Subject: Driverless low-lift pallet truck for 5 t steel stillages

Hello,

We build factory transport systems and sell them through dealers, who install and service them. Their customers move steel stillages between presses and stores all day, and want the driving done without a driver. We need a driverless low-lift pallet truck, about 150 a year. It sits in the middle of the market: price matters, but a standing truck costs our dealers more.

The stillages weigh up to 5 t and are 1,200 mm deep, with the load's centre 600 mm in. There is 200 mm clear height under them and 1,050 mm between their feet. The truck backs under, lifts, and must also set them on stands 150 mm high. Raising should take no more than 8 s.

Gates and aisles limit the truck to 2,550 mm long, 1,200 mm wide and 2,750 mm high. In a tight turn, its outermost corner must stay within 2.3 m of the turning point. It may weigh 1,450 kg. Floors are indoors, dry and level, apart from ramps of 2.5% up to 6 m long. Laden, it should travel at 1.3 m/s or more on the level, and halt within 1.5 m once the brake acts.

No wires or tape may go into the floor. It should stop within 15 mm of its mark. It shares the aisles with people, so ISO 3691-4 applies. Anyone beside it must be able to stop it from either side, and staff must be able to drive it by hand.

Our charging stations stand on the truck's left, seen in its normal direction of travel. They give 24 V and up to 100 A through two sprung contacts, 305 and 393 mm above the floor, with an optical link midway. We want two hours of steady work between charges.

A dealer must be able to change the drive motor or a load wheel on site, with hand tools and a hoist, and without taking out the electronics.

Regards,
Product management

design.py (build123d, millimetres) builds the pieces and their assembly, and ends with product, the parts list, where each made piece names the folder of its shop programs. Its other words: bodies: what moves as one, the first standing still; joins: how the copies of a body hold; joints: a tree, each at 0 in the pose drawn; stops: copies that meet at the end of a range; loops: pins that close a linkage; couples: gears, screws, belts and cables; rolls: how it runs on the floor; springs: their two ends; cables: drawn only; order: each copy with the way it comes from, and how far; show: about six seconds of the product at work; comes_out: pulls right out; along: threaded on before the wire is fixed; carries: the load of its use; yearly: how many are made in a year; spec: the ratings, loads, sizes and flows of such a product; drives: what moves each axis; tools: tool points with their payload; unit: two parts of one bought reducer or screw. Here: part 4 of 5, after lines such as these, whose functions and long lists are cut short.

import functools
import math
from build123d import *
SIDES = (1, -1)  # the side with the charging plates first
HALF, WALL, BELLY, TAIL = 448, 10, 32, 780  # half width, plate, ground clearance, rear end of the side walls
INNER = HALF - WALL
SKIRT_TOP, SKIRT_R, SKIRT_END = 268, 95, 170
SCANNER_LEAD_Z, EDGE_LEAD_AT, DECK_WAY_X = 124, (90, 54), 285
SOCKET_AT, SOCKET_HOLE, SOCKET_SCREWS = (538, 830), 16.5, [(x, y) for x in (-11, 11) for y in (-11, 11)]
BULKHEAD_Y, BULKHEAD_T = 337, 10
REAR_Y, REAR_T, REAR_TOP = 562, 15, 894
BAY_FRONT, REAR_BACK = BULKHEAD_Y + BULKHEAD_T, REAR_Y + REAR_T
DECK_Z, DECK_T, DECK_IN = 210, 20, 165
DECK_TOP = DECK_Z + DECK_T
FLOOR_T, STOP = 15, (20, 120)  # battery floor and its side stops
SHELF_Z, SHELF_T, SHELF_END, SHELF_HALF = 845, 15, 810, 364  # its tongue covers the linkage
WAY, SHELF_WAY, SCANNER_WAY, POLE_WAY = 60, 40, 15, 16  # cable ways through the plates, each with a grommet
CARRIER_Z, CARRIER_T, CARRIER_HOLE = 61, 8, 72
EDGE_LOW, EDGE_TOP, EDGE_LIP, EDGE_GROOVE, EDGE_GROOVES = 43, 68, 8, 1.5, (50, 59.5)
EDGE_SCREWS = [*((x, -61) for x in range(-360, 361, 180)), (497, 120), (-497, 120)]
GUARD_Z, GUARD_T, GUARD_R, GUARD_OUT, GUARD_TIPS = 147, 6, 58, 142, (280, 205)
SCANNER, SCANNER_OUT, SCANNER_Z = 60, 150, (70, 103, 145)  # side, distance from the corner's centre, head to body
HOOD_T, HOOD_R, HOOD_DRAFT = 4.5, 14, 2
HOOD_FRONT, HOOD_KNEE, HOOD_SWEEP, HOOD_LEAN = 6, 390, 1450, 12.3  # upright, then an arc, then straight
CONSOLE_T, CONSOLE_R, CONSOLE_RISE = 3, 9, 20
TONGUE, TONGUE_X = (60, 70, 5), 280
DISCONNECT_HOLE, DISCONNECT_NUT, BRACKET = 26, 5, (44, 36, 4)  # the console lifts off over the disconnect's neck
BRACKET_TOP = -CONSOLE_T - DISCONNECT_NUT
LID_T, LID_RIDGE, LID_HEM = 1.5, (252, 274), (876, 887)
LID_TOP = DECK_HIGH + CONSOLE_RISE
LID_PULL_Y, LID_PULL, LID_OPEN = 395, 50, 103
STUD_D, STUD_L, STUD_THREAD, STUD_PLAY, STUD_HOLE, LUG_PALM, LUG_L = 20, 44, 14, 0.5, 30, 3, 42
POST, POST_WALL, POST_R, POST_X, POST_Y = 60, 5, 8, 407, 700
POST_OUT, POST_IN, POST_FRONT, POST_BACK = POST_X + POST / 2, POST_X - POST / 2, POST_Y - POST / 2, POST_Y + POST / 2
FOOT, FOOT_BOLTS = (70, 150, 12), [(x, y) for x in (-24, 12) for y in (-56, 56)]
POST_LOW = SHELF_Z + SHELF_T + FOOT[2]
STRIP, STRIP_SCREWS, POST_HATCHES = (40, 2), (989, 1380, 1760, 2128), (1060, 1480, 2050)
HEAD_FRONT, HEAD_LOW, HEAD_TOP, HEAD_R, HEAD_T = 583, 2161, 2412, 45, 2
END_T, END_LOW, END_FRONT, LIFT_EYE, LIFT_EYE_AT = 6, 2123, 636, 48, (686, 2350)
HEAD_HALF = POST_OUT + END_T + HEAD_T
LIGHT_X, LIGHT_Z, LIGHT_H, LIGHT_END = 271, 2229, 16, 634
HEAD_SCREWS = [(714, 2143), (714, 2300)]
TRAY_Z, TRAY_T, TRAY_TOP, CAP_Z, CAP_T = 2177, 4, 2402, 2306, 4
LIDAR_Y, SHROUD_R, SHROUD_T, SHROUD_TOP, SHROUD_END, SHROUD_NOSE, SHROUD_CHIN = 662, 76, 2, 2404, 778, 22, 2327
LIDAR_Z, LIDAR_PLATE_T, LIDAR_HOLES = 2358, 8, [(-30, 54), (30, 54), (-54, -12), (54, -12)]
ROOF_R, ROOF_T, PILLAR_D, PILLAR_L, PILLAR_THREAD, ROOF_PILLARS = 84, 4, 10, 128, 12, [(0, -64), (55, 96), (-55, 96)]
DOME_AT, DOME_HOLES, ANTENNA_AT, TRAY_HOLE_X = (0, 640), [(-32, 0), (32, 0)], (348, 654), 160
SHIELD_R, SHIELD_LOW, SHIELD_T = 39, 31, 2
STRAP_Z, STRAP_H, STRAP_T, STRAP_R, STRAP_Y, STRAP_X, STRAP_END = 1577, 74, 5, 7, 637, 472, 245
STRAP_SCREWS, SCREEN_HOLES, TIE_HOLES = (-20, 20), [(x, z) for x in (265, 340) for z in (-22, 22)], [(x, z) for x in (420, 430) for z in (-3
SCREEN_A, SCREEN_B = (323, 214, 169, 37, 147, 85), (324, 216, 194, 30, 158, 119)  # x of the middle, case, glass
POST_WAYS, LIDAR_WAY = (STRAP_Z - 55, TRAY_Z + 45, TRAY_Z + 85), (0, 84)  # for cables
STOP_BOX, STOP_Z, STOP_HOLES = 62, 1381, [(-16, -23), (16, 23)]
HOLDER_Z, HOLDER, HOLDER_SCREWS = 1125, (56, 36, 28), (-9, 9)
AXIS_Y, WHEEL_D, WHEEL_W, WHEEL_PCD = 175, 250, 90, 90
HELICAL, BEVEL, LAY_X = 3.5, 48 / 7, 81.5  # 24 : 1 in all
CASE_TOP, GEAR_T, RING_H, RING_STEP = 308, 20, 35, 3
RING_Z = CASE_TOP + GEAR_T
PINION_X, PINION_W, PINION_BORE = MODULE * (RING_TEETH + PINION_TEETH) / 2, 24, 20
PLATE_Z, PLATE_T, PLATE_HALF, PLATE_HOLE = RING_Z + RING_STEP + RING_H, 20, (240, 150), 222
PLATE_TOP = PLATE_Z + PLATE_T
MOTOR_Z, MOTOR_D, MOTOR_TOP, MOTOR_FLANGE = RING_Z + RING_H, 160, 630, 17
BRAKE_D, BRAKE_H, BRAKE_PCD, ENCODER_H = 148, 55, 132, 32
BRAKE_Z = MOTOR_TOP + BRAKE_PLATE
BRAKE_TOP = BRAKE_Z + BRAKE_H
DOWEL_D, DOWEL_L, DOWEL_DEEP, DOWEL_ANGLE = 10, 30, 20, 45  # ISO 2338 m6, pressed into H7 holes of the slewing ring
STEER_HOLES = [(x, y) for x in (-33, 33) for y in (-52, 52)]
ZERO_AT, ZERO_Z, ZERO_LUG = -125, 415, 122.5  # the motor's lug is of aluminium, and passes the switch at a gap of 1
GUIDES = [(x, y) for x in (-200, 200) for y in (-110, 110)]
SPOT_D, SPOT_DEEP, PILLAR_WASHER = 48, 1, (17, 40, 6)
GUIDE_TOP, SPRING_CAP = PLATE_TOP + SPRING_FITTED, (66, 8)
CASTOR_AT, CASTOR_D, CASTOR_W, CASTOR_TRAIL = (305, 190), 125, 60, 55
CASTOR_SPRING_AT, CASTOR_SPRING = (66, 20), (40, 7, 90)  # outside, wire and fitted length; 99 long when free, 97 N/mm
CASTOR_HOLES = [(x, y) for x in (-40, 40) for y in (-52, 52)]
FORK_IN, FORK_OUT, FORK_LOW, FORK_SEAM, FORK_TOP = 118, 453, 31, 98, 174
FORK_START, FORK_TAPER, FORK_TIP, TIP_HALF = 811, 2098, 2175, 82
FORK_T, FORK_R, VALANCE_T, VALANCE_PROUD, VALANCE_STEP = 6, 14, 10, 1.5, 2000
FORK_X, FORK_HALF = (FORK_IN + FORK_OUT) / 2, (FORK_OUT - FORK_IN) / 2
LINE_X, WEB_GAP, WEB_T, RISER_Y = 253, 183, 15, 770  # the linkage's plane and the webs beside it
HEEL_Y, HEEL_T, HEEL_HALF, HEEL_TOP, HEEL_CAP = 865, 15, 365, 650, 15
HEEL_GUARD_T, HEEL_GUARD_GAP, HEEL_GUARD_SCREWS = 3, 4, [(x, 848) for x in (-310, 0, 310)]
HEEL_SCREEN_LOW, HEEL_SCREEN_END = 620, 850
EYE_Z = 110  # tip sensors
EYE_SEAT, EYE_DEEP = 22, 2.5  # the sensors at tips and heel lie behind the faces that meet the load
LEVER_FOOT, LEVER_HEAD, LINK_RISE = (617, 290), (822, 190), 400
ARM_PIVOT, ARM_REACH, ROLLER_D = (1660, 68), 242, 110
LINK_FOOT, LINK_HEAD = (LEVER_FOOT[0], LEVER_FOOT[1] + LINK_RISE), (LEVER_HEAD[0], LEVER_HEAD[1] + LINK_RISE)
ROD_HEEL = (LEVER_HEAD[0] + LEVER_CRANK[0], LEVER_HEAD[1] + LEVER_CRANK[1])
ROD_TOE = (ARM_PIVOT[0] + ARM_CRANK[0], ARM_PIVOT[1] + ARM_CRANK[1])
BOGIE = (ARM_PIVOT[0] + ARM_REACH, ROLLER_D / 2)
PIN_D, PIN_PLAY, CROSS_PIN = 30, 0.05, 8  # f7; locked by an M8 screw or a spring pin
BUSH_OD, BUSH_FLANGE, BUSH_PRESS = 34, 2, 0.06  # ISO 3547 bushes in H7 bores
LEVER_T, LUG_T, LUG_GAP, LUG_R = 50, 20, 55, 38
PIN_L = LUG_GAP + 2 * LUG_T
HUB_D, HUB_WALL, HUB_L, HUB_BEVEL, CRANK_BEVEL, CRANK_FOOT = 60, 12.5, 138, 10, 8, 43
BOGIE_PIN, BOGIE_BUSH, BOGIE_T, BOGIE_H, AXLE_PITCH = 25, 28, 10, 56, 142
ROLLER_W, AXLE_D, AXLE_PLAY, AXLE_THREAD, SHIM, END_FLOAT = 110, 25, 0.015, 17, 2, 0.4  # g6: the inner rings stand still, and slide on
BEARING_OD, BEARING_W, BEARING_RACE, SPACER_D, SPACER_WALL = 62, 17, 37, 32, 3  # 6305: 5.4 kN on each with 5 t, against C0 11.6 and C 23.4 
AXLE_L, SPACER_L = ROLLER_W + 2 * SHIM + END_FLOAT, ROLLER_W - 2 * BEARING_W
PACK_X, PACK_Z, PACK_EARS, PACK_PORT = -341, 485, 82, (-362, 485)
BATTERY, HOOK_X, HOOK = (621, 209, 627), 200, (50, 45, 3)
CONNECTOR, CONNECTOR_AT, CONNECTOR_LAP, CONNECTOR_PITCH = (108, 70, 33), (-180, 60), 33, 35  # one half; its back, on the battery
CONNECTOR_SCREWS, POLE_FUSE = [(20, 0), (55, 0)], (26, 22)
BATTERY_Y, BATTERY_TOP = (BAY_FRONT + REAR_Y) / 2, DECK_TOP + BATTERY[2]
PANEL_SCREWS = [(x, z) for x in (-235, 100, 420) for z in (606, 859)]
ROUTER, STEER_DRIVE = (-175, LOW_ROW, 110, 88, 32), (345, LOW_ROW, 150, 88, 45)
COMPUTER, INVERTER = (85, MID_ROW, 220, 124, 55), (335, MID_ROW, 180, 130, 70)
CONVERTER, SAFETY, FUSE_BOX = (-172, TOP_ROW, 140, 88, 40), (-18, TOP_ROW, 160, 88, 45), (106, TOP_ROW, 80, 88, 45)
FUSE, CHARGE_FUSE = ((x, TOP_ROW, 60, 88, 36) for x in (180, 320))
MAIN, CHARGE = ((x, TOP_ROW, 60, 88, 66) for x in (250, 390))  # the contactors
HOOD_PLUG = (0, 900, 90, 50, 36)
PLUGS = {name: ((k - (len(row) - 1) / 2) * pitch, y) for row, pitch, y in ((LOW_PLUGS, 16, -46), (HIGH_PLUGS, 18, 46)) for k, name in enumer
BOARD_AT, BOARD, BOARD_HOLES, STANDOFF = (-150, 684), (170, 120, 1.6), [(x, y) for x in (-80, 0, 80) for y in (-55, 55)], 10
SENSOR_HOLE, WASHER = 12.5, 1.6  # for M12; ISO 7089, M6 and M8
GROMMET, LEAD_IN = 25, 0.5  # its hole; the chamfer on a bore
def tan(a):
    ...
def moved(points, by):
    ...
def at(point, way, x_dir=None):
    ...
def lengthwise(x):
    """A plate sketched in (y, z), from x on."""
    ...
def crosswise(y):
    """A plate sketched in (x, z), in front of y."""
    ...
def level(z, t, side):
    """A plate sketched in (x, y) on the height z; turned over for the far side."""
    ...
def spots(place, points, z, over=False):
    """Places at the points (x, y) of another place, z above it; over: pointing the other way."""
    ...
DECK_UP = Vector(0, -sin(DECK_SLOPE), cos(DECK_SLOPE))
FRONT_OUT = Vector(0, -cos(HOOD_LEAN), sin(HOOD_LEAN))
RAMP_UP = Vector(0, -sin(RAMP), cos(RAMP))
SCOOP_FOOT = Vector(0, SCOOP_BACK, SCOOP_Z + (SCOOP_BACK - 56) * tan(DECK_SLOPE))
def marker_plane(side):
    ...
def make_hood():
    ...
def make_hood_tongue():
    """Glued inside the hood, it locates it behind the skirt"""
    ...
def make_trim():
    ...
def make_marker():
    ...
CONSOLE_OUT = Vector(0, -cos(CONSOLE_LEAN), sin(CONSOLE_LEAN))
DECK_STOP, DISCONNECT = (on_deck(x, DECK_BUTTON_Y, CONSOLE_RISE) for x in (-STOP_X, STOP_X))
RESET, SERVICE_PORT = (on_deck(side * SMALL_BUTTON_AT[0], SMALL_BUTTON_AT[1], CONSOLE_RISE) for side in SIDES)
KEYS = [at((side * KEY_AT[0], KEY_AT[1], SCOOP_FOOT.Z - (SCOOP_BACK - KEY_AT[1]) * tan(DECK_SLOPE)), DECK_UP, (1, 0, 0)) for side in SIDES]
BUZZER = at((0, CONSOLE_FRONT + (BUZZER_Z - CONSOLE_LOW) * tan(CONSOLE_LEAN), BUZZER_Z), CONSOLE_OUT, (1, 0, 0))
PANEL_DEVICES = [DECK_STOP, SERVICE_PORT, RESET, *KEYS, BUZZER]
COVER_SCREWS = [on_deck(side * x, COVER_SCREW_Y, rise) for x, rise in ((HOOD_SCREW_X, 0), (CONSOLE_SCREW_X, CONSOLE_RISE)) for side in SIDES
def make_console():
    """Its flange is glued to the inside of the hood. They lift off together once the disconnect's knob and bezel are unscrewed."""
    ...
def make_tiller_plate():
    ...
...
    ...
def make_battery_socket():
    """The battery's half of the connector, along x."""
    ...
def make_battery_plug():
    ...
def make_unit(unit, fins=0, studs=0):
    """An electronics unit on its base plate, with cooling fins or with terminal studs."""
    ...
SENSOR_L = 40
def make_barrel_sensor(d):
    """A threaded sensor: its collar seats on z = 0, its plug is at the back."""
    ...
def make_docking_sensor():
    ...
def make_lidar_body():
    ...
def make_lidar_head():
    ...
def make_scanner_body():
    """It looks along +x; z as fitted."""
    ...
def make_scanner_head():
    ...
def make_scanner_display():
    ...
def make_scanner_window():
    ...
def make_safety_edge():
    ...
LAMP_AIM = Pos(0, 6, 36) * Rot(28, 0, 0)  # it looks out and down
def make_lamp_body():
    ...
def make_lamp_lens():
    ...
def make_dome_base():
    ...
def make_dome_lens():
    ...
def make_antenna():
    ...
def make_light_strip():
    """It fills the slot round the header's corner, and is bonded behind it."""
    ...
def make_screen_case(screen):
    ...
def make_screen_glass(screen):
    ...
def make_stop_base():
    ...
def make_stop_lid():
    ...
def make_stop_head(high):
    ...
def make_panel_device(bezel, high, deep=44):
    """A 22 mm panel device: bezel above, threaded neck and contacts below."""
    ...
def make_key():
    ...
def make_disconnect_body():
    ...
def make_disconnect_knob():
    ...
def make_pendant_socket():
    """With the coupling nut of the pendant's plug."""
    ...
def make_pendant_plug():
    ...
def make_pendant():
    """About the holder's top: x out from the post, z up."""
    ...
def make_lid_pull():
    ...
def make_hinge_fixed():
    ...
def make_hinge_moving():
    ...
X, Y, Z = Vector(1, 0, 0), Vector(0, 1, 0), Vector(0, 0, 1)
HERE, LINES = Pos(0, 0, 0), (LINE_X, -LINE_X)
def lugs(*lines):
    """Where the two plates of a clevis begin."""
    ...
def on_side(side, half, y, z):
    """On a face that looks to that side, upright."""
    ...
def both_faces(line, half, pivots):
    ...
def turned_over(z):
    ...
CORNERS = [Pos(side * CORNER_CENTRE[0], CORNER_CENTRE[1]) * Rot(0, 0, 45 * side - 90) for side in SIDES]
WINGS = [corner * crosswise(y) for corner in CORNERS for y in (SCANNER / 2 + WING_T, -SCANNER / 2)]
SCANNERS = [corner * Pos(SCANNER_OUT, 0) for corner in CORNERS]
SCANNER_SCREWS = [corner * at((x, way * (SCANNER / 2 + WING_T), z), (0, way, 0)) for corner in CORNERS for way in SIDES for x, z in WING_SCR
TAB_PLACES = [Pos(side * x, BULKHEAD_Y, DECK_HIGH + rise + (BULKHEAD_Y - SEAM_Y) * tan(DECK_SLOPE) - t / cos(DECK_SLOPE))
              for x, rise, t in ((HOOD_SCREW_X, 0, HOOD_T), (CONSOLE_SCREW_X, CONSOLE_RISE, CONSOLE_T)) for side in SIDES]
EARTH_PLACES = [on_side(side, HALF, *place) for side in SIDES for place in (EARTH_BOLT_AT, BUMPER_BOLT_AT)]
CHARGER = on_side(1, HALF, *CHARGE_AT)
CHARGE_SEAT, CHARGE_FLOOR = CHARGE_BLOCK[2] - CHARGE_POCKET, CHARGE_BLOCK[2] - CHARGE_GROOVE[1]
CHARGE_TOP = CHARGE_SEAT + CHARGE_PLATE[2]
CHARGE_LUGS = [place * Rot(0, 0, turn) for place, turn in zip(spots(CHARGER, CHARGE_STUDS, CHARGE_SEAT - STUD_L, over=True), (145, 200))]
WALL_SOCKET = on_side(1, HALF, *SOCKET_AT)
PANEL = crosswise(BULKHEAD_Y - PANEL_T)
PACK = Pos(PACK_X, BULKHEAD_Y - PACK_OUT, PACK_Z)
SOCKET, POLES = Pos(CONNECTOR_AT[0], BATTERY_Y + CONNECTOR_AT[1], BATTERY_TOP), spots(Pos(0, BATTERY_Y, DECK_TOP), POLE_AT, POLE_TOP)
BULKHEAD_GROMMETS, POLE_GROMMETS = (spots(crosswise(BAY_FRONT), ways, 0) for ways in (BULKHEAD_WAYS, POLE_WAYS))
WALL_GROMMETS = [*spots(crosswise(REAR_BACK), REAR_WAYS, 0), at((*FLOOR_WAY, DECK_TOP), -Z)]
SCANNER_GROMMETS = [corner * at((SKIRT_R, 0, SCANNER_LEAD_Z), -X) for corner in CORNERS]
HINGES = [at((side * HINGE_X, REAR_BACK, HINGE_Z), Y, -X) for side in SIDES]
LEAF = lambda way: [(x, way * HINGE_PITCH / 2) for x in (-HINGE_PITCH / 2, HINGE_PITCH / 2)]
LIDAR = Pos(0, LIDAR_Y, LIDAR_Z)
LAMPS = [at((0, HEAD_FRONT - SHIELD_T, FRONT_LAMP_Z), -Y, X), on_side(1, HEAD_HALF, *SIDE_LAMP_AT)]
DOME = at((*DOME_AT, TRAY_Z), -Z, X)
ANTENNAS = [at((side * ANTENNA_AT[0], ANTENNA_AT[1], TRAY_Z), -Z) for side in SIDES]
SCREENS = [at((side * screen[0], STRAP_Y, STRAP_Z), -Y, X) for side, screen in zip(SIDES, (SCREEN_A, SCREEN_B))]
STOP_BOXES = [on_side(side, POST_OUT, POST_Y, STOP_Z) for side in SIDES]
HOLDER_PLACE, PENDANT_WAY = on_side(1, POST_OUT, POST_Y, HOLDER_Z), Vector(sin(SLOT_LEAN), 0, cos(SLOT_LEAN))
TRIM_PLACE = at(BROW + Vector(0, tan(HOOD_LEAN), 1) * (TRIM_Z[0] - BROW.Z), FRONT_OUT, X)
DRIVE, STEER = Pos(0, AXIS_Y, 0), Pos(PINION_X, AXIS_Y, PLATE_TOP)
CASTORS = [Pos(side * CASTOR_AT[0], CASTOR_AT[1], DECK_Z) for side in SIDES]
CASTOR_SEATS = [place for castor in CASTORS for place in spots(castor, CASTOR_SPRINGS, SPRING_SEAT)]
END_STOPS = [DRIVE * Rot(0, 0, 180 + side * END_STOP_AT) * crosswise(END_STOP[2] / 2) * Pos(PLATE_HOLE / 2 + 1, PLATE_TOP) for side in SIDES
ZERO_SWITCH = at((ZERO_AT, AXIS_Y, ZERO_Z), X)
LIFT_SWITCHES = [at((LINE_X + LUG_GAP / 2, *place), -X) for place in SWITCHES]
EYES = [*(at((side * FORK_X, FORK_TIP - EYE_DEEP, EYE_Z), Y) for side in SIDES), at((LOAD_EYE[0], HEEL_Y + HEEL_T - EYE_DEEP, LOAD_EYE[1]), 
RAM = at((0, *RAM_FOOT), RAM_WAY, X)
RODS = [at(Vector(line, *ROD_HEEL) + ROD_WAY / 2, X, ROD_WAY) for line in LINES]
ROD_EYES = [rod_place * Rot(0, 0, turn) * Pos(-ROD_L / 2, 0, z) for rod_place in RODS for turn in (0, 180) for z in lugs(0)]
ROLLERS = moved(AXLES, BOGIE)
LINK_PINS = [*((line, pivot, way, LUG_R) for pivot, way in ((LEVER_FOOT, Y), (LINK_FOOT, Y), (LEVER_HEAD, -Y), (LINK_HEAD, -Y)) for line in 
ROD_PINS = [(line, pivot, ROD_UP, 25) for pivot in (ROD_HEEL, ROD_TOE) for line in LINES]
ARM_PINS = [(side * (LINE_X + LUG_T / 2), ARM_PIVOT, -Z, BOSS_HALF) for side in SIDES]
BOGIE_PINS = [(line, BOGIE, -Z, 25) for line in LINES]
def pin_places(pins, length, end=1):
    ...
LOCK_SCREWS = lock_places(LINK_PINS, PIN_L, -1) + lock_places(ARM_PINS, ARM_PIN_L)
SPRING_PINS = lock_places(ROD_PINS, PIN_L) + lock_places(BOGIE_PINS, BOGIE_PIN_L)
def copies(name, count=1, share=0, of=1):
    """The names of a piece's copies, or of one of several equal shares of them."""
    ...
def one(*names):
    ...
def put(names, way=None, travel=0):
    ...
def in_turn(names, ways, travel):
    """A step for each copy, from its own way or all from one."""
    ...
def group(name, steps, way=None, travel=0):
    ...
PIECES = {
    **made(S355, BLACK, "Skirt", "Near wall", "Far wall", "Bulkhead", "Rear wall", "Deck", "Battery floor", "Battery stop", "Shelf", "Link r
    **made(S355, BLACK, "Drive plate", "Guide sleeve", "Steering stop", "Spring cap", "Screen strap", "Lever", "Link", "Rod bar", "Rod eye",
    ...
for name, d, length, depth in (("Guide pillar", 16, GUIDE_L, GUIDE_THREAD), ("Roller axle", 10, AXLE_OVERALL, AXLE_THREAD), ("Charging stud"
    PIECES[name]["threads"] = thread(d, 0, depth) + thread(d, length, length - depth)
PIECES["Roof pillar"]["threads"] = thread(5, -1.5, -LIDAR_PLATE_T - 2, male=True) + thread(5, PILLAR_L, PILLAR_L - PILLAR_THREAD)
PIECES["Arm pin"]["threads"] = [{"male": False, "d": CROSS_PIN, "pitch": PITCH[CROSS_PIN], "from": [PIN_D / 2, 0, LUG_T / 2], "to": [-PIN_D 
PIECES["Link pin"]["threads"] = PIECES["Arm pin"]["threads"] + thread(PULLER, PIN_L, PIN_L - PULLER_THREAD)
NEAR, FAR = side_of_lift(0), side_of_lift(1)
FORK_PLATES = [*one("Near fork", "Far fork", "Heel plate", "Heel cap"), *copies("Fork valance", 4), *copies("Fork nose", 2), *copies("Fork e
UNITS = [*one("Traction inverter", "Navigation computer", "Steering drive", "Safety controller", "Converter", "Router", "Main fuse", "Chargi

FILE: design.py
CHASSIS_STEPS = [
    put("Bulkhead-1"), put("Battery floor-1", Y, 30), put("Rear wall-1", Y, 30), put(copies("Battery stop", 2), Z, 30),
    put("Near wall-1", X, 30), put("Far wall-1", -X, 30), put(copies("Deck", 2), -Y, 340), put("Skirt-1", -Y, 180),
    put(copies("Link rib", 4) + copies("Ram rib", 2), Y, 220), put("Shelf-1", Y, 250), put(copies("Heel screen", 2), Y, 90), put("Bumper carrier-1", -Y, 310),
    put(copies("Scanner wing", 4), Z, 100), put(copies("Scanner guard", 2), -Y, 280), put(copies("Guard cap", 2), Z, 20),
    put(copies("Cover tab", 4) + one("Disconnect bracket"), -Y, 30),
    *(put(copies("Bonding screw", 4, k, 2), X * side, 30) for k, side in enumerate(SIDES)),
    *in_turn(copies("Bonding nut", 4), [-X, -X, X, X], 150),
    put(copies("Bulkhead grommet", 3) + copies("Pole grommet", 2), Y, 20), *in_turn(copies("Wall grommet", 4), [Y, Y, Y, Z], 22), put(copies("Shelf grommet", 2), -Z, 22),
    *in_turn(copies("Skirt grommet", 2), [corner.x_axis.direction for corner in CORNERS], 20),
]
PLATE_STEPS = [
    put("Drive plate-1"), put(copies("Guide sleeve", 4), Z, 120), put(copies("Steering stop", 2), Z, 20),
    put(copies("Guide bush", 8, 0, 2), -Z, 30), put(copies("Guide bush", 8, 1, 2), Z, 30),
    *group("slewing ring", [put(one("Slewing inner ring", "Slewing outer ring")), put(copies("Ring dowel", 2), Z, 35)], -Z, 110), put(copies("Outer ring screw", 8), Z, 50),
    put(one("Steering motor", "Steering rotor", "Steering output"), Z, 100), put(copies("Steering motor screw", 4), Z, 30),
    put("Pinion-1", -Z, 30), put("Pinion washer-1", -Z, 10), put("Pinion screw-1", -Z, 20),
    *group("zero switch", [put("Zero bracket-1"), put("Zero switch-1", X, 55), put("Zero switch nut-1", -X, 50)], Z, 30), put(copies("Zero bracket screw", 2), Z, 20),
    put(copies("Guide pillar", 4), -Z, 210), put(copies("Drive spring", 4), Z, 90), put(copies("Spring cap", 4), Z, 20), put(copies("Spring cap screw", 4), Z, 35),
]
BATTERY_STEPS = [put(one("Battery case", "Battery cells")), put("Pole fuse-1", Z, 30), put("Pole screw-1", Z, 40), put("Battery socket-1", Z, 20), put(copies("Battery socket screw", 2), Z, 45)]
GEARBOX_STEPS = [
    put(one("Gearbox case", "Gearbox input", "Gearbox layshaft", "Gearbox output")), put(one("Drive wheel", "Drive tyre"), -X, 170), put(copies("Wheel bolt", 6), -X, 70), put("Ring gear-1", Z, 50),
]
MOTOR_STEPS = [
    put(one("Traction stator", "Traction rotor")), put(one("Brake plate", "Brake body", "Brake disc"), Z, 80), put(copies("Brake screw", 3), Z, 75),
    put(one("Encoder body", "Encoder magnet"), Z, 20), put(copies("Encoder screw", 2), Z, 40),
]
# The drive goes in and comes out in three parts with the electronics in place: its plate and its motor by the front, its gearbox from below
DRIVE_STEPS = [
    {"group": "drive plate", "steps": PLATE_STEPS}, {"put": ["@drive plate"], "path": [[0, 0, 20], [0, -30, 0], [0, 0, 45], [0, -340, 0]]},
    put(copies("Pillar washer", 4), -Z, 20), put(copies("Pillar screw", 4), -Z, 45), *group("gearbox", GEARBOX_STEPS, -Z, 350),
    {"group": "traction motor", "steps": MOTOR_STEPS}, {"put": ["@traction motor"], "path": [[0, 0, 122], [0, -300, 0]]}, *in_turn(copies("Inner ring screw", 8), Z, 95),
]
FORK_STEPS = [
    put("Heel plate-1"), put(copies("Fork web", 4), -Z, 620), *in_turn(copies("Pin boss", 2), [X, -X], 30), put(one("Near fork", "Far fork"), Y, 1400), put(copies("Fork valance", 4), -Z, 80),
    put(copies("Fork nose", 2), -Z, 150), put(copies("Fork end", 2), -Y, 30), put(copies("Heel cheek", 4) + copies("Ram lug", 2), -Y, 130), put("Heel cap-1", Z, 30),
    put(copies("Pallet sensor", 3), Y, 55), put(copies("Pallet sensor nut", 3), -Y, 50), *NEAR["into fork"], *FAR["into fork"],
    put(one("Cylinder barrel", "Cylinder rod"), -Y, 100), put("Link pin-10", -X, 420), put("Lock screw-10", -Y, 40),
]
PANEL_STEPS = [
    put("Electronics plate-1"), put(UNITS, -Y, 30), put(copies("Unit screw", len(UNIT_SCREWS)), -Y, 80),
    put(copies("Standoff", 6), -Y, 15), put("Control board-1", -Y, 15), put(copies("Board screw", 6), -Y, 15),
]
GANTRY_STEPS = [
    put("Header tray-1"), put("Near post-1", Y, 80), put("Far post-1", Y, 80), put(copies("Post foot", 2), -Z, 30), put("Header cap-1", Z, 30),
    *in_turn(copies("End plate", 2), [X, -X], 30), put("Lidar shroud-1", Z, 30), put(copies("Header back", 2), Z, 100), put("Lidar plate-1", Z, 60),
    put("Lidar grommet-1", Z, 15), *(put(copies("Post grommet", 6, k, 2) + copies("Post plug", 2, k, 2), X * -side, 15) for k, side in enumerate(SIDES)),
    put(one("Beacon base", "Beacon dome"), -Z, 20), put(copies("Beacon screw", 2), -Z, 20), put(copies("Antenna", 2), -Z, 20), put(copies("Antenna nut", 2), Z, 15),
    put(copies("Post strip", 2), -Y, 20), put(copies("Strip screw", 8), -Y, 15),
    *group("header cover", [put("Header cover-1"), *in_turn(copies("Light strip", 2), [Y - X, Y + X], 20),
                            put("Lamp shield-1", -Y, 10), put(one("Spot lamp", "Spot lamp lens"), -Y, 20), put("Lamp nut-1", Y, 20)], -Y, 170),
    *(put(copies("Header screw", 4, k, 2), X * side, 15) for k, side in enumerate(SIDES)), put(["Spot lamp-2", "Spot lamp lens-2"], X, 20),
    put(one("Lidar body", "Lidar head"), Z, 60), put(copies("Lidar screw", 4), Z, 60), put(copies("Roof pillar", 3), Z, 60),
    put("Lidar roof-1", Z, 20), put(copies("Roof screw", 3), Z, 20),
    *(step for k, side in enumerate(SIDES) for step in (
        put(f"Screen strap-{k + 1}", X * side, 210),
        put([f"Stop box {part}-{k + 1}" for part in ("base", "lid", "head")], X * side, 20), put(copies("Stop box screw", 4, k, 2), X * side, 70))),
    put(copies("Strap screw", 4), Y, 15), put(one("Touch panel", "Touch panel glass"), -Y, 20), put(one("Map monitor", "Map monitor glass"), -Y, 20), put(copies("Screen screw", 8), Y, 15),
    put("Pendant holder-1", X, 20), put(copies("Holder screw", 2), X, 25),
]
CHARGER_STEPS = [
    put("Charging block-1"), put(copies("Charging plate", 2), X, 20), put(copies("Charging plate screw", 4), X, 25), put(copies("Charging stud", 2), -X, 30),
    put(copies("Charging stud screw", 2), X, 25), put("Docking sensor-1", X, 65), put("Docking sensor nut-1", -X, 45),
]
HOOD_STEPS = [put("Hood-1"), put(copies("Hood tongue", 2), Y, 20), put("Trim-1", FRONT_OUT, 20), *in_turn(copies("Corner reflector", 2), [marker_plane(side).z_dir for side in SIDES], 20)]
CONSOLE_STEPS = [
    put("Console-1", Y, 320), put("Tiller plate-1", RAMP_UP, 20), put(one("Deck stop body", "Deck stop head"), DECK_UP, 50), put(one("Service port", "Reset button"), DECK_UP, 50),
    *(put([f"Key switch-{k}", f"Key-{k}"], DECK_UP, 50) for k in (1, 2)), put("Buzzer-1", CONSOLE_OUT, 50),
    put(copies("Panel nut", 5), -DECK_UP, 45), put("Panel nut-6", -CONSOLE_OUT, 45),
]
LID_STEPS = [
    put("Lid-1"), put("Lid pull-1", Z, 30), put("Lid pull nut-1", -Z, 25), *(put([f"Hinge fixed leaf-{k}", f"Hinge moving leaf-{k}"], Y, 20) for k in (1, 2)),
    put(copies("Hinge screw", 8, 1, 2), Y, 20), put(copies("Hinge nut", 4), -Y, 15),
]


# ================================================================ cable ways
def lead(d, finish, *route, radius=None):
    """A cable along a row of corners, each bent to the radius, or else to 3.3 diameters. A body's name in the row holds for the points after it,
    and between two bodies the cable hangs in a free loop."""
    runs = [] if isinstance(route[0], str) else [("chassis", [])]
    for entry in route:
        if isinstance(entry, str):
            runs.append((entry, []))
        else:
            runs[-1][1].append(Vector(entry))
    through = []
    for body, corners in runs:
        ways = [(b - a).normalized() for a, b in zip(corners, corners[1:])]
        through.append((body, corners[0], ways[0]))
        for corner, before, after in zip(corners[1:], ways, ways[1:]):
            reach = (radius or 3.3 * d) * tan(before.get_angle(after) / 2)
            through += [(body, corner - before * reach, before), (body, corner + after * reach, after)] if reach > 1 else [(body, corner, after)]
        through.append((body, corners[-1], ways[-1]))
    return {"d": d, "finish": finish, "through": [[body, [round(v, 2) for v in place], [round(v, 4) for v in way]] for body, place, way in through]}


def signal(*route):
    return lead(5, "black rubber", *route)


def power(pole, *route, d=11):
    return lead(d, {"+": "red rubber", "-": "black rubber", "~": "orange rubber"}[pole], *route)


def lane(k, *corners):
    """The k-th of nine leads side by side in a loom."""
    i, j = k % 3, k // 3
    return [Vector(corner) + Vector(i - 1, j - 1, (i + j) % 3 - 1) * 6.5 for corner in corners]


def point(place, x=0, y=0, z=0):
    return (place * Pos(x, y, z)).position


def tail(place, deep, run=25):
    """Out of the back of a device."""
    return [point(place, z=-deep), point(place, z=-deep - run)]


def lug(unit, k, studs=2):
    """On the k-th terminal stud of a unit."""
    return point(PANEL, unit[0] + (k - (studs - 1) / 2) * 30, unit[1] + 12, unit[4] + 5.5)


def socket(unit, x, edge):
    """In the lower (-1) or upper (1) face of a unit."""
    return point(PANEL, unit[0] + x, unit[1] + edge * (unit[3] / 2 - 14), 18)


def on_board(name, *route):
    """The route goes on along its duct to a plug of the control board."""
    plug, last = point(PANEL * Pos(*BOARD_AT), *PLUGS[name], STANDOFF + BOARD[2]), Vector(route[-1])
    return signal(*route, (plug.X, last.Y, last.Z), (plug.X, last.Y, plug.Z), plug)


def on_unit(end, *route, d=5):
    return lead(d, "black rubber", *route, (end.X, end.Y, Vector(route[-1]).Z), end)


def out_of(start, z):
    return [start, (start.X, start.Y, z)]


DUCT_Y, LOW_DUCT, MID_DUCT, UNDER_ROW, HIGH_DUCT, OVER_ROW, HEADER_DUCT = 268, 502, 607, 752, 782, 858, TRAY_Z + 45
LOOMS = {side: [(side * (POST_X - 4), POST_Y, 770), (side * 375, 620, 770), *rest] for side, rest in (
    (1, [(375, 500, 770), (375, 500, 440), (375, DUCT_Y, 440), (310, DUCT_Y, LOW_DUCT)]),
    (-1, [(-375, 520, 770), (-375, 420, 810), (-375, DUCT_Y, 810), (-300, DUCT_Y, HIGH_DUCT)]))}
HOOD_SPLICE = Vector(-40, 190, 850)  # where the console's leads gather
(PLUS, MINUS), MATED = (pole.position for pole in POLES), 2 * CONNECTOR[0] - CONNECTOR_LAP
PUMP_STUDS = [point(PACK, x, -85, 210) for x in (12, -12)]
PENDANT_END = Vector(POST_OUT + 77, POST_Y, HOLDER_Z + HOLDER[1] / 2 - 190)


def between(start, end, z, d=5):
    """From one unit to another along a duct."""
    return on_unit(end, *out_of(start, z), d=d)


def up_to_safety(k, *route):
    """The route goes on up between computer and inverter, and under the top row to the safety controller's k-th socket."""
    return on_unit(socket(SAFETY, 70 - 8 * k, -1), *route, *lane(k, (220, 296, 560), (220, 296, UNDER_ROW)))


def over_row(start, y):
    """Out of the top of a unit in the top row, and forward."""
    return [*out_of(start, OVER_ROW), (start.X, y, OVER_ROW)]


def in_connector(x, pole):
    """In line with the plus (-1) or minus (1) contact of the battery connector."""
    return point(SOCKET, x, pole * CONNECTOR_PITCH / 2, CONNECTOR[2] / 2)


def down_post(side, k, *start):
    """From a device into the post, down it, and on to the duct."""
    loom = lane(k, *LOOMS[side])
    return [*start, (loom[0].X, loom[0].Y, Vector(start[-1]).Z), *loom]


def from_header(side, k, *start):
    return down_post(side, k, *start, (side * 330, lane(k, (0, POST_Y, 0))[0].Y, Vector(start[-1]).Z))


def from_forks(k, *start):
    """Over a loop that lets the forks rise, under the battery and up beside it."""
    x, y = -112 - 7 * k, 500 + 7 * k
    return ["fork frame", *start, (x, 852, 300), (x, 852, 340), "chassis", (x, 600, 440), (x, 600, 165), (x, y, 165), (-330, y, 165),
            (-368 - 7 * k, 474, 165), (-368 - 7 * k, 474, 300), *lane(6 + k, (-400, 520, 420), (-400, 520, 700), (-375, 420, 810), *LOOMS[-1][-2:])]


def from_tip(side):
    inner = side * (FORK_IN + 18)
    return [point(EYES[side < 0], z=-SENSOR_L - 8), (side * FORK_X, 2100, EYE_Z), (inner, 2058, 140), (inner, 795, 140), (inner, 795, 195), (inner, 852, 235 + 7 * side)]


def from_scanner(side):
    corner = CORNERS[side < 0]
    return [point(corner, SCANNER_OUT - SCANNER / 2, 0, SCANNER_LEAD_Z), point(corner, 65, 0, SCANNER_LEAD_Z), (side * DECK_WAY_X, 28, 170), (side * DECK_WAY_X, 28, 300)]


def from_motor(x, y, z):
    """It leans toward the steering axis and away from the inverter, which leaves slack for both locks."""
    return ["drive unit", (x, AXIS_Y + y, z), (x, AXIS_Y + y, 715), (x - 20, AXIS_Y + y + 50, 755), "chassis"]


BRAKE_LEAD_AT = -45  # degrees from +x: opposite its socket, so that steering either way slackens the loop and keeps the lead off the computer


def from_brake():
    outlet = DRIVE * Rot(0, 0, BRAKE_LEAD_AT)
    return ["drive unit", *(point(outlet, r, 0, z) for r, z in ((BRAKE_D / 2, 665), (100, 665), (100, 700))), "chassis"]


def from_lug(k):
    return [point(CHARGE_LUGS[k], x, 0, 6.25) for x in (LUG_L, LUG_L + 14)]


def many(piece, places):
    return [place * piece for place in places]


if __name__ == "__main__":
    cap, button, sunk, bolt = (functools.partial(make_screw, kind) for kind in ("ISO4762", "ISO7380", "ISO10642", "ISO4017"))
    big_bush, sensor_nut, panel_nut = make_bush(PIN_D, BUSH_OD, 26, 42), make_nut(12, 17, 4), make_ring(22, 29, 5)
    assembly = Compound(children=[
        HERE * make_skirt(),  # Skirt-1
        lengthwise(INNER) * make_near_wall(),  # Near wall-1
        lengthwise(-HALF) * make_far_wall(),  # Far wall-1
        crosswise(BAY_FRONT) * make_bulkhead(),  # Bulkhead-1
        crosswise(REAR_BACK) * make_rear_wall(),  # Rear wall-1
        *many(make_deck(), [level(DECK_Z, DECK_T, side) for side in SIDES]),  # Deck
        Pos(0, 0, DECK_TOP - FLOOR_T) * make_battery_floor(),  # Battery floor-1
        *many(make_battery_stop(), [Pos(side * (BATTERY[0] + STOP[0] + 1) / 2, BATTERY_Y, DECK_TOP) for side in SIDES]),  # Battery stop
        Pos(0, 0, SHELF_Z) * make_shelf(),  # Shelf-1
        *many(make_heel_screen(), turned_over((SHELF_Z + HEEL_SCREEN_LOW) / 2)),  # Heel screen
        *many(make_link_rib(), map(lengthwise, lugs(*LINES))),  # Link rib
        *many(make_ram_rib(), map(lengthwise, lugs(0))),  # Ram rib
        Pos(0, 0, CARRIER_Z) * make_bumper_carrier(),  # Bumper carrier-1
        *many(make_scanner_wing(), WINGS),  # Scanner wing
        *many(make_scanner_guard(), [level(GUARD_Z, GUARD_T, side) for side in SIDES]),  # Scanner guard
        *many(make_guard_cap(), [corner * Pos(0, 0, GUARD_Z + GUARD_T) for corner in CORNERS]),  # Guard cap
        *many(make_cover_tab(), TAB_PLACES),  # Cover tab
        DISCONNECT * Pos(0, 0, BRACKET_TOP) * make_disconnect_bracket(),  # Disconnect bracket-1
        *many(button(8, 20), EARTH_PLACES),  # Bonding screw
        *many(make_nut(8, 13, 6.8), [place * Pos(0, 0, -WALL - 6.8) for place in EARTH_PLACES]),  # Bonding nut
        *many(make_grommet(WAY, BULKHEAD_T), BULKHEAD_GROMMETS),  # Bulkhead grommet
        *many(make_grommet(POLE_WAY, BULKHEAD_T), POLE_GROMMETS),  # Pole grommet
        *many(make_grommet(WAY, REAR_T), WALL_GROMMETS),  # Wall grommet
        *many(make_grommet(SHELF_WAY, SHELF_T), [Pos(side * (POST_X - 4), POST_Y, SHELF_Z) for side in SIDES]),  # Shelf grommet
        *many(make_grommet(SCANNER_WAY, WALL), SCANNER_GROMMETS),  # Skirt grommet
        HERE * make_safety_edge(),  # Safety edge-1
        *many(button(5, 16), spots(HERE, EDGE_SCREWS, CARRIER_Z - EDGE_LIP, over=True)),  # Edge screw
        *many(make_scanner_body(), SCANNERS),  # Scanner body
        *many(make_scanner_head(), SCANNERS),  # Scanner head
        *many(make_scanner_display(), SCANNERS),  # Scanner display
        *many(make_scanner_window(), [scanner * Pos(0, side * (SCANNER - 1) / 2) for scanner in SCANNERS for side in SIDES]),  # Scanner window
        *many(button(4, 10), SCANNER_SCREWS),  # Scanner screw

        CHARGER * make_charging_block(),  # Charging block-1
        *many(make_charging_plate(), spots(CHARGER, CHARGE_STUDS, CHARGE_SEAT)),  # Charging plate
        *many(sunk(6, 20), spots(CHARGER, CHARGE_SCREWS, CHARGE_TOP)),  # Charging plate screw
        *many(make_charging_stud(), spots(CHARGER, CHARGE_STUDS, CHARGE_SEAT - STUD_L)),  # Charging stud
        *many(sunk(8, 20), spots(CHARGER, CHARGE_STUDS, CHARGE_TOP)),  # Charging stud screw
        *many(make_cable_lug(), CHARGE_LUGS),  # Charging lug
        *many(make_ring(8.4, 16, WASHER), [place * Pos(0, 0, LUG_PALM) for place in CHARGE_LUGS]),  # Charging lug washer
        *many(cap(8, 16), [place * Pos(0, 0, LUG_PALM + WASHER) for place in CHARGE_LUGS]),  # Charging lug screw
        *many(make_ring(8.4, 16, WASHER), spots(CHARGER, CHARGE_BOLTS, CHARGE_FLOOR)),  # Charging block washer
        *many(button(8, 30), spots(CHARGER, CHARGE_BOLTS, CHARGE_FLOOR + WASHER)),  # Charging block screw
        CHARGER * Pos(0, 0, CHARGE_FLOOR) * make_docking_sensor(),  # Docking sensor-1
        CHARGER * Pos(0, 0, -4) * sensor_nut,  # Docking sensor nut-1

        HERE * make_hood(),  # Hood-1
        *many(make_hood_tongue(), [crosswise(HOOD_FRONT + HOOD_T + TONGUE[2]) * Pos(side * TONGUE_X, SKIRT_TOP + 10) for side in SIDES]),  # Hood tongue
        TRIM_PLACE * make_trim(),  # Trim-1
        *many(make_marker(), [marker_plane(side).location for side in SIDES]),  # Corner reflector
        HERE * make_console(),  # Console-1
        at(SCOOP_FOOT, RAMP_UP, X) * make_tiller_plate(),  # Tiller plate-1
        *many(make_ring(6.4, 12, WASHER), COVER_SCREWS),  # Cover washer
        *many(button(6, 12), [place * Pos(0, 0, WASHER) for place in COVER_SCREWS]),  # Cover screw
        DECK_STOP * make_panel_device(44, 6),  # Deck stop body-1
        DECK_STOP * Pos(0, 0, 6) * make_stop_head(25),  # Deck stop head-1
        SERVICE_PORT * make_panel_device(29, 6),  # Service port-1
        RESET * make_panel_device(29, 6),  # Reset button-1
        *many(make_panel_device(30, 9), KEYS),  # Key switch
        *many(make_key(), KEYS),  # Key
        BUZZER * make_panel_device(30, 6),  # Buzzer-1
        *many(panel_nut, [place * Pos(0, 0, -CONSOLE_T - 5) for place in PANEL_DEVICES]),  # Panel nut
        DISCONNECT * make_disconnect_body(),  # Disconnect-1
        DISCONNECT * Pos(0, 0, BRACKET_TOP) * make_nut(22, 30, DISCONNECT_NUT),  # Bracket nut-1
        DISCONNECT * make_ring(22, 32, 10),  # Disconnect nut-1
        DISCONNECT * make_disconnect_knob(),  # Disconnect knob-1
        HERE * make_lid(),  # Lid-1
        Pos(0, LID_PULL_Y, LID_TOP) * make_lid_pull(),  # Lid pull-1
        Pos(0, LID_PULL_Y, LID_TOP - LID_T - 6) * make_ring(LID_PULL, 62, 6),  # Lid pull nut-1
        *many(make_hinge_fixed(), HINGES),  # Hinge fixed leaf
        *many(make_hinge_moving(), HINGES),  # Hinge moving leaf
        *many(sunk(5, 16), [place for way in (-1, 1) for hinge in HINGES for place in spots(hinge, LEAF(way), 6)]),  # Hinge screw
        *many(make_nut(5, 8, 4.7), [place for hinge in HINGES for place in spots(hinge, LEAF(1), -LID_T - 4.7)]),  # Hinge nut

        Pos(POST_X, POST_Y, POST_LOW) * make_near_post(),  # Near post-1
        Pos(-POST_X, POST_Y, POST_LOW) * make_far_post(),  # Far post-1
        *many(make_grommet(GROMMET, POST_WALL), [on_side(side, POST_IN, POST_Y, z) for side in SIDES for z in POST_WAYS]),  # Post grommet
        *many(make_grommet(GROMMET, POST_WALL, blind=True), [on_side(side, POST_IN, POST_Y, STOP_Z) for side in SIDES]),  # Post plug
        *many(make_post_foot(), FOOT_PLACES),  # Post foot
        *many(cap(12, 25), [place for foot in FOOT_PLACES for place in spots(foot, FOOT_BOLTS, FOOT[2])]),  # Foot screw

        *many(make_post_strip(), [crosswise(POST_FRONT) * Pos(side * POST_X, 0) for side in SIDES]),  # Post strip
        *many(button(5, 8), spots(crosswise(POST_FRONT), [(side * POST_X, z) for side in SIDES for z in STRIP_SCREWS], STRIP[1])),  # Strip screw
        *many(make_end_plate(), map(lengthwise, (POST_OUT, -POST_OUT - END_T))),  # End plate
        HERE * make_header_tray(),  # Header tray-1
        Pos(0, 0, CAP_Z) * make_header_cap(),  # Header cap-1
        *many(make_header_back(), [crosswise(POST_BACK) * Pos(side * (POST_OUT + SHROUD_R) / 2, (TRAY_TOP + CAP_Z + CAP_T) / 2) for side in SIDES]),  # Header back
        HERE * make_header_cover(),  # Header cover-1
        *many(button(4, 6), [on_side(side, HEAD_HALF, *place) for side in SIDES for place in HEAD_SCREWS]),  # Header screw
        *many(make_light_strip(), turned_over(LIGHT_Z)),  # Light strip
        LAMPS[0] * Pos(0, 0, -SHIELD_T) * make_lamp_shield(),  # Lamp shield-1
        *many(make_lamp_body(), LAMPS),  # Spot lamp
        *many(make_lamp_lens(), [lamp * LAMP_AIM for lamp in LAMPS]),  # Spot lamp lens
        LAMPS[0] * Pos(0, 0, -SHIELD_T - HEAD_T - 8.4) * make_nut(10, 16, 8.4),  # Lamp nut-1
        DOME * make_dome_base(),  # Beacon base-1
        DOME * make_dome_lens(),  # Beacon dome-1
        *many(button(4, 8), spots(DOME, DOME_HOLES, 4)),  # Beacon screw
        *many(make_antenna(), ANTENNAS),  # Antenna
        *many(sensor_nut, [place * Pos(0, 0, -TRAY_T - 4) for place in ANTENNAS]),  # Antenna nut
        Pos(0, LIDAR_Y, CAP_Z + CAP_T) * make_lidar_shroud(),  # Lidar shroud-1
        LIDAR * Pos(0, 0, -LIDAR_PLATE_T) * make_lidar_plate(),  # Lidar plate-1
        LIDAR * Pos(*LIDAR_WAY) * Rot(180, 0, 0) * make_grommet(GROMMET, LIDAR_PLATE_T),  # Lidar grommet-1
        LIDAR * make_lidar_body(),  # Lidar body-1
        LIDAR * make_lidar_head(),  # Lidar head-1
        *many(cap(5, 10), spots(LIDAR, LIDAR_HOLES, 4)),  # Lidar screw
        *many(make_roof_pillar(), spots(LIDAR, ROOF_PILLARS, 0)),  # Roof pillar
        LIDAR * Pos(0, 0, PILLAR_L) * make_lidar_roof(),  # Lidar roof-1
        *many(button(5, 12), spots(LIDAR, ROOF_PILLARS, PILLAR_L + ROOF_T)),  # Roof screw
        *many(make_screen_strap(), turned_over(STRAP_Z)),  # Screen strap
        *many(button(5, 10), [at((side * POST_X, POST_BACK + STRAP_T, STRAP_Z + z), Y) for side in SIDES for z in STRAP_SCREWS]),  # Strap screw
        SCREENS[0] * make_screen_case(SCREEN_A),  # Touch panel-1
        SCREENS[0] * make_screen_glass(SCREEN_A),  # Touch panel glass-1
        SCREENS[1] * make_screen_case(SCREEN_B),  # Map monitor-1
        SCREENS[1] * make_screen_glass(SCREEN_B),  # Map monitor glass-1
        *many(button(4, 10), [at((side * x, STRAP_Y + STRAP_T, STRAP_Z + z), Y) for side in SIDES for x, z in SCREEN_HOLES]),  # Screen screw
        *many(make_stop_base(), STOP_BOXES),  # Stop box base
        *many(make_stop_lid(), STOP_BOXES),  # Stop box lid
        *many(make_stop_head(32), [box * Pos(0, 0, 52) for box in STOP_BOXES]),  # Stop box head
        *many(cap(4, 10), [place for box in STOP_BOXES for place in spots(box, STOP_HOLES, 4)]),  # Stop box screw
        HOLDER_PLACE * make_pendant_holder(),  # Pendant holder-1
        *many(button(4, 10), spots(HOLDER_PLACE, [(0, y) for y in HOLDER_SCREWS], 4)),  # Holder screw
        Pos(POST_OUT, POST_Y, HOLDER_Z + HOLDER[1] / 2) * make_pendant(),  # Pendant-1
        WALL_SOCKET * make_pendant_socket(),  # Pendant socket-1
        WALL_SOCKET * make_pendant_plug(),  # Pendant plug-1
        *many(cap(3, 10), spots(WALL_SOCKET, SOCKET_SCREWS, 4)),  # Socket screw

        *many(make_guide_pillar(), spots(DRIVE, GUIDES, GUIDE_LOW)),  # Guide pillar
        *many(make_ring(*PILLAR_WASHER), spots(DRIVE, GUIDES, DECK_Z + SPOT_DEEP, over=True)),  # Pillar washer
        *many(cap(16, 35), spots(DRIVE, GUIDES, DECK_Z + SPOT_DEEP - PILLAR_WASHER[2], over=True)),  # Pillar screw
        *many(make_drive_spring(), spots(DRIVE, GUIDES, PLATE_TOP)),  # Drive spring
        *many(make_spring_cap(), spots(DRIVE, GUIDES, GUIDE_TOP)),  # Spring cap
        *many(bolt(16, 30), spots(DRIVE, GUIDES, GUIDE_TOP + SPRING_CAP[1])),  # Spring cap screw
        DRIVE * Pos(0, 0, PLATE_Z) * make_drive_plate(),  # Drive plate-1
        *many(make_guide_sleeve(), spots(DRIVE, GUIDES, SLEEVE_LOW)),  # Guide sleeve
        *many(big_bush, spots(DRIVE, GUIDES, SLEEVE_LOW, over=True) + spots(DRIVE, GUIDES, SLEEVE_TOP)),  # Guide bush
        *many(make_steering_stop(), END_STOPS),  # Steering stop
        DRIVE * Pos(0, 0, RING_Z) * make_slewing_outer(),  # Slewing outer ring-1
        DRIVE * Pos(0, 0, RING_Z) * make_slewing_inner(),  # Slewing inner ring-1
        *many(make_dowel(), spots(DRIVE, DOWELS, PLATE_Z - DOWEL_DEEP)),  # Ring dowel
        *many(cap(10, 35), spots(DRIVE, OUTER_BOLTS, PLATE_TOP)),  # Outer ring screw
        *many(cap(10, 90), spots(DRIVE, INNER_BOLTS, MOTOR_Z + MOTOR_FLANGE)),  # Inner ring screw
        DRIVE * Pos(0, 0, CASE_TOP) * Rot(0, 0, 180) * make_ring_gear(),  # Ring gear-1
        DRIVE * make_gearbox_case(),  # Gearbox case-1
        DRIVE * make_gearbox_input(),  # Gearbox input-1
        DRIVE * Pos(LAY_X, 0) * make_gearbox_layshaft(),  # Gearbox layshaft-1
        DRIVE * ON_AXLE * make_gearbox_output(),  # Gearbox output-1
        DRIVE * ON_AXLE * make_drive_wheel(),  # Drive wheel-1
        DRIVE * ON_AXLE * make_drive_tyre(),  # Drive tyre-1
        *many(bolt(12, 30), spots(DRIVE * ON_AXLE, WHEEL_BOLTS, -8)),  # Wheel bolt
        DRIVE * make_traction_stator(),  # Traction stator-1
        DRIVE * make_traction_rotor(),  # Traction rotor-1
        DRIVE * Pos(0, 0, MOTOR_TOP) * make_brake_plate(),  # Brake plate-1
        DRIVE * Pos(0, 0, BRAKE_Z) * make_brake_body(),  # Brake body-1
        DRIVE * Pos(0, 0, BRAKE_Z) * make_brake_disc(),  # Brake disc-1
        *many(cap(6, 70), spots(DRIVE, BRAKE_BOLTS, BRAKE_TOP)),  # Brake screw
        DRIVE * Pos(0, 0, BRAKE_TOP) * make_encoder_body(),  # Encoder body-1
        DRIVE * Pos(0, 0, BRAKE_TOP) * make_encoder_magnet(),  # Encoder magnet-1
        *many(cap(4, 12), spots(DRIVE, ENCODER_SCREWS, BRAKE_TOP + 4)),  # Encoder screw
        STEER * make_steering_case(),  # Steering motor-1
        STEER * make_steering_rotor(),  # Steering rotor-1
        STEER * make_steering_output(),  # Steering output-1
        *many(cap(8, 25), spots(STEER, STEER_HOLES, 12)),  # Steering motor screw
        Pos(PINION_X, AXIS_Y, PINION_Z) * make_pinion(),  # Pinion-1
        Pos(PINION_X, AXIS_Y, PINION_Z - 2) * make_ring(8.4, 24, 2),  # Pinion washer-1
        at((PINION_X, AXIS_Y, PINION_Z - 2), -Z) * cap(8, 16),  # Pinion screw-1
        DRIVE * Pos(ZERO_AT, 0, PLATE_TOP) * make_zero_bracket(),  # Zero bracket-1
        *many(cap(6, 12), spots(DRIVE, ZERO_SCREWS, PLATE_TOP + 3)),  # Zero bracket screw
        ZERO_SWITCH * make_barrel_sensor(12),  # Zero switch-1
        ZERO_SWITCH * Pos(0, 0, -7) * sensor_nut,  # Zero switch nut-1
        *many(make_castor_plate(), CASTORS),  # Castor plate
        *many(make_castor_fork(), CASTORS),  # Castor fork
        *many(make_castor_rocker(), CASTORS),  # Castor rocker
        *many(make_ring(CASTOR_SPRING[0] - 2 * CASTOR_SPRING[1], *CASTOR_SPRING[::2]), CASTOR_SEATS),  # Castor spring
        *many(make_castor_wheel(), [castor * at((0, CASTOR_TRAIL, CASTOR_AXLE), X) for castor in CASTORS]),  # Castor wheel
        *many(cap(12, 35), [place for castor in CASTORS for place in spots(castor, CASTOR_HOLES, DECK_T)]),  # Castor screw

        Pos(FORK_X, 0, 0) * make_near_fork(),  # Near fork-1
        Pos(-FORK_X, 0, 0) * make_far_fork(),  # Far fork-1
        *many(make_fork_valance(), [lengthwise(side * FORK_X + x) for side in SIDES for x in (FORK_HALF + VALANCE_PROUD - VALANCE_T, -FORK_HALF - VALANCE_PROUD)]),  # Fork valance
        *many(make_fork_nose(), [Pos(side * FORK_X, 0, 0) for side in SIDES]),  # Fork nose
        *many(make_fork_end(), [crosswise(FORK_START + FORK_T), crosswise(FORK_START) * Rot(0, 180, 0)]),  # Fork end
        *many(make_fork_web(), [lengthwise(line + x - LINE_X) for line in LINES for x in WEB_X]),  # Fork web
        *many(make_pin_boss(), [lengthwise(x) * Pos(*ARM_PIVOT) for x in (WEB_X[1] + WEB_T, -WEB_X[1] - WEB_T - LUG_T)]),  # Pin boss
        crosswise(HEEL_Y + HEEL_T) * make_heel_plate(),  # Heel plate-1
        Pos(0, 0, HEEL_TOP - HEEL_CAP) * make_heel_cap(),  # Heel cap-1
        HERE * make_heel_guard(),  # Heel guard-1
        *many(button(6, 12), spots(HERE, HEEL_GUARD_SCREWS, HEEL_TOP + HEEL_GUARD_T)),  # Heel guard screw
        *many(make_heel_cheek(), map(lengthwise, lugs(*LINES))),  # Heel cheek
        *many(make_ram_lug(), map(lengthwise, lugs(0))),  # Ram lug
        *many(make_barrel_sensor(16), EYES),  # Pallet sensor
        *many(make_nut(16, 22, 4), [eye * Pos(0, 0, EYE_DEEP - t - 4) for eye, t in zip(EYES, (FORK_T, FORK_T, HEEL_T))]),  # Pallet sensor nut
        *many(make_lever(), [lengthwise(line - LEVER_T / 2) * Pos(*LEVER_FOOT) for line in LINES]),  # Lever
        *many(make_link(), [lengthwise(line - LEVER_T / 2) * Pos(*LINK_FOOT) for line in LINES]),  # Link
        *many(make_rod_bar(), RODS),  # Rod bar
        *many(make_rod_eye(), ROD_EYES),  # Rod eye
        *many(make_arm_hub(), [lengthwise(line) * Pos(*ARM_PIVOT) for line in LINES]),  # Arm hub
        *many(make_arm_crank(), [lengthwise(line - LEVER_T / 2) * Pos(*ARM_PIVOT) for line in LINES]),  # Arm crank
        *many(make_arm_cheek(), [lengthwise(line + x) * Pos(*ARM_PIVOT) for line in LINES for x in (HUB_L / 2, -HUB_L / 2 - LUG_T)]),  # Arm cheek
        *many(big_bush, [place for line in LINES for place in both_faces(line, LEVER_T / 2, (LEVER_FOOT, ROD_HEEL, LEVER_HEAD))]),  # Lever bush
        *many(big_bush, [place for line in LINES for place in both_faces(line, LEVER_T / 2, (LINK_FOOT, LINK_HEAD))]),  # Link bush
        *many(big_bush, [place for line in LINES for place in both_faces(line, LEVER_T / 2, [ROD_TOE])]),  # Crank bush
        *many(big_bush, [place for line in LINES for place in both_faces(line, HUB_L / 2 + LUG_T, [ARM_PIVOT])]),  # Arm bush
        *many(make_link_pin(), pin_places(LINK_PINS, PIN_L, -1)),  # Link pin
        *many(make_rod_pin(), pin_places(ROD_PINS, PIN_L)),  # Rod pin
        *many(make_arm_pin(), pin_places(ARM_PINS, ARM_PIN_L)),  # Arm pin
        *many(make_bogie_pin(), pin_places(BOGIE_PINS, BOGIE_PIN_L)),  # Bogie pin
        *many(button(CROSS_PIN, 35), LOCK_SCREWS),  # Lock screw
        *many(make_spring_pin(), SPRING_PINS),  # Spring pin
        *many(make_bogie_plate(), [place for line in LINES for place in both_faces(line, AXLE_L / 2, [BOGIE])]),  # Bogie plate
        *many(make_bush(BOGIE_PIN, BOGIE_BUSH, 11.5, 35), [place for line in LINES for place in both_faces(line, AXLE_L / 2 + BOGIE_T, [BOGIE])]),  # Bogie bush
        *many(make_roller_axle(), [lengthwise(line - AXLE_OVERALL / 2) * Pos(*roller) for line in LINES for roller in ROLLERS]),  # Roller axle
        *many(make_load_roller(), [lengthwise(line) * Pos(*roller) for line in LINES for roller in ROLLERS]),  # Load roller
        *many(make_ring(AXLE_D, BEARING_RACE, BEARING_W), [place for line in LINES for place in both_faces(line, SPACER_L / 2, ROLLERS)]),  # Roller bearing inner
        *many(make_ring(BEARING_RACE + 0.1, BEARING_OD, BEARING_W), [place for line in LINES for place in both_faces(line, SPACER_L / 2, ROLLERS)]),  # Roller bearing outer
        *many(make_roller_spacer(), [lengthwise(line - SPACER_L / 2) * Pos(*roller) for line in LINES for roller in ROLLERS]),  # Roller spacer
        *many(make_ring(AXLE_D + 0.1, 35, SHIM), [place for line in LINES for place in both_faces(line, ROLLER_W / 2, ROLLERS)]),  # Roller shim
        *many(sunk(10, 20), [place for line in LINES for place in both_faces(line, AXLE_L / 2 + BOGIE_T, ROLLERS)]),  # Axle screw
        RAM * make_cylinder_barrel(),  # Cylinder barrel-1
        RAM * make_cylinder_rod(),  # Cylinder rod-1
        *many(make_barrel_sensor(12), LIFT_SWITCHES),  # Lift switch
        *many(sensor_nut, [place * Pos(0, 0, -LUG_T - 4) for place in LIFT_SWITCHES]),  # Lift switch nut

        Pos(PACK_X, BULKHEAD_Y, PACK_Z) * make_pack_block(),  # Pump and valves-1
        PACK * make_pack_motor(),  # Pump motor-1
        PACK * make_pack_tank(),  # Oil tank-1
        *many(cap(10, 25), spots(crosswise(BULKHEAD_Y), PACK_BOLTS, 14)),  # Power pack screw
        Pos(0, BATTERY_Y, DECK_TOP) * make_battery_case(),  # Battery case-1
        Pos(0, BATTERY_Y, DECK_TOP) * make_battery_cells(),  # Battery cells-1
        POLES[0] * make_pole_fuse(),  # Pole fuse-1
        POLES[0] * Pos(0, 0, POLE_FUSE[1]) * cap(8, 35),  # Pole screw-1
        SOCKET * make_battery_socket(),  # Battery socket-1
        *many(cap(6, 40), spots(SOCKET, CONNECTOR_SCREWS, CONNECTOR[2])),  # Battery socket screw
        SOCKET * make_battery_plug(),  # Battery plug-1
        *many(make_battery_hook(), [Pos(side * HOOK_X, BAY_FRONT, BATTERY_TOP) for side in SIDES]),  # Battery hook
        *many(cap(6, 12), [at((x, BAY_FRONT + HOOK[2], z), Y) for x, z in HOOK_SCREWS]),  # Hook screw
        crosswise(BULKHEAD_Y) * make_electronics_plate(),  # Electronics plate-1
        *many(cap(6, 16), spots(PANEL, PANEL_SCREWS, 0)),  # Electronics plate screw
        PANEL * Pos(*INVERTER[:2]) * make_unit(INVERTER, studs=5),  # Traction inverter-1
        PANEL * Pos(*COMPUTER[:2]) * make_unit(COMPUTER, fins=12),  # Navigation computer-1
        PANEL * Pos(*STEER_DRIVE[:2]) * make_unit(STEER_DRIVE, fins=8),  # Steering drive-1
        PANEL * Pos(*SAFETY[:2]) * make_unit(SAFETY),  # Safety controller-1
        PANEL * Pos(*CONVERTER[:2]) * make_unit(CONVERTER, fins=8),  # Converter-1
        PANEL * Pos(*ROUTER[:2]) * make_unit(ROUTER),  # Router-1
        PANEL * Pos(*FUSE[:2]) * make_unit(FUSE, studs=2),  # Main fuse-1
        PANEL * Pos(*CHARGE_FUSE[:2]) * make_unit(CHARGE_FUSE, studs=2),  # Charging fuse-1
        PANEL * Pos(*FUSE_BOX[:2]) * make_unit(FUSE_BOX, studs=2),  # Fuse box-1
        *many(make_unit(MAIN, studs=2), spots(PANEL, [MAIN[:2], CHARGE[:2]], 0)),  # Contactor
        crosswise(BULKHEAD_Y) * Pos(*HOOD_PLUG[:2]) * make_unit(HOOD_PLUG),  # Hood connector-1
        *many(cap(5, 10), spots(crosswise(BULKHEAD_Y), HOOD_PLUG_SCREWS, 4)),  # Hood connector screw
        *many(cap(5, 10), spots(PANEL, UNIT_SCREWS, 4)),  # Unit screw
        *many(make_standoff(), spots(PANEL, moved(BOARD_HOLES, BOARD_AT), 0)),  # Standoff
        PANEL * Pos(*BOARD_AT, STANDOFF) * make_control_board(),  # Control board-1
        *many(cap(3, 6), spots(PANEL, moved(BOARD_HOLES, BOARD_AT), STANDOFF + BOARD[2])),  # Board screw
    ])

product = {
    "name": "Driverless pallet truck, 5 t",
    "yearly": 150,
    "pieces": PIECES,
    "bodies": {
        "chassis": ["Bulkhead-1"],
        "lid": [*one("Lid", "Lid pull", "Lid pull nut"), *copies("Hinge moving leaf", 2), *copies("Hinge screw", 8, 1, 2), *copies("Hinge nut", 4)],
        "drive plate": [*one("Drive plate", "Slewing outer ring", "Steering motor", "Zero bracket", "Zero switch", "Zero switch nut"), *copies("Guide sleeve", 4), *copies("Guide bush", 8),
                        *copies("Steering stop", 2), *copies("Ring dowel", 2), *copies("Outer ring screw", 8), *copies("Steering motor screw", 4), *copies("Zero bracket screw", 2)],
        "drive unit": [*one("Gearbox case", "Ring gear", "Slewing inner ring", "Traction stator", "Brake plate", "Brake body", "Encoder body"),
                       *copies("Inner ring screw", 8), *copies("Brake screw", 3), *copies("Encoder screw", 2)],
        "drive wheel": [*one("Gearbox output", "Drive wheel", "Drive tyre"), *copies("Wheel bolt", 6)],
        "layshaft": one("Gearbox layshaft"),
        "traction rotor": one("Traction rotor", "Gearbox input", "Brake disc", "Encoder magnet"),
        "steering pinion": one("Steering output", "Pinion", "Pinion washer", "Pinion screw"),
        "steering rotor": one("Steering rotor"),
        **{f"castor {part} {k}": [f"Castor {part}-{k}"] for part in ("rocker", "wheel") for k in (1, 2)},
        **{f"castor fork {k}": [f"Castor fork-{k}", *copies("Castor spring", 4, k - 1, 2)] for k in (1, 2)},
        "pendant": one("Pendant"),
        "barrel": one("Cylinder barrel"),
        "ram": one("Cylinder rod"),
        "fork frame": [*FORK_PLATES, *copies("Pallet sensor", 3), *copies("Pallet sensor nut", 3), *copies("Arm pin", 2), "Heel guard-1", *copies("Heel guard screw", 3),
                       *(f"Link pin-{k}" for k in (5, 6, 7, 8, 10)), *(f"Lock screw-{k}" for k in (5, 6, 7, 8, 10, 11, 12))],
        **NEAR["bodies"],
        **FAR["bodies"],
    },
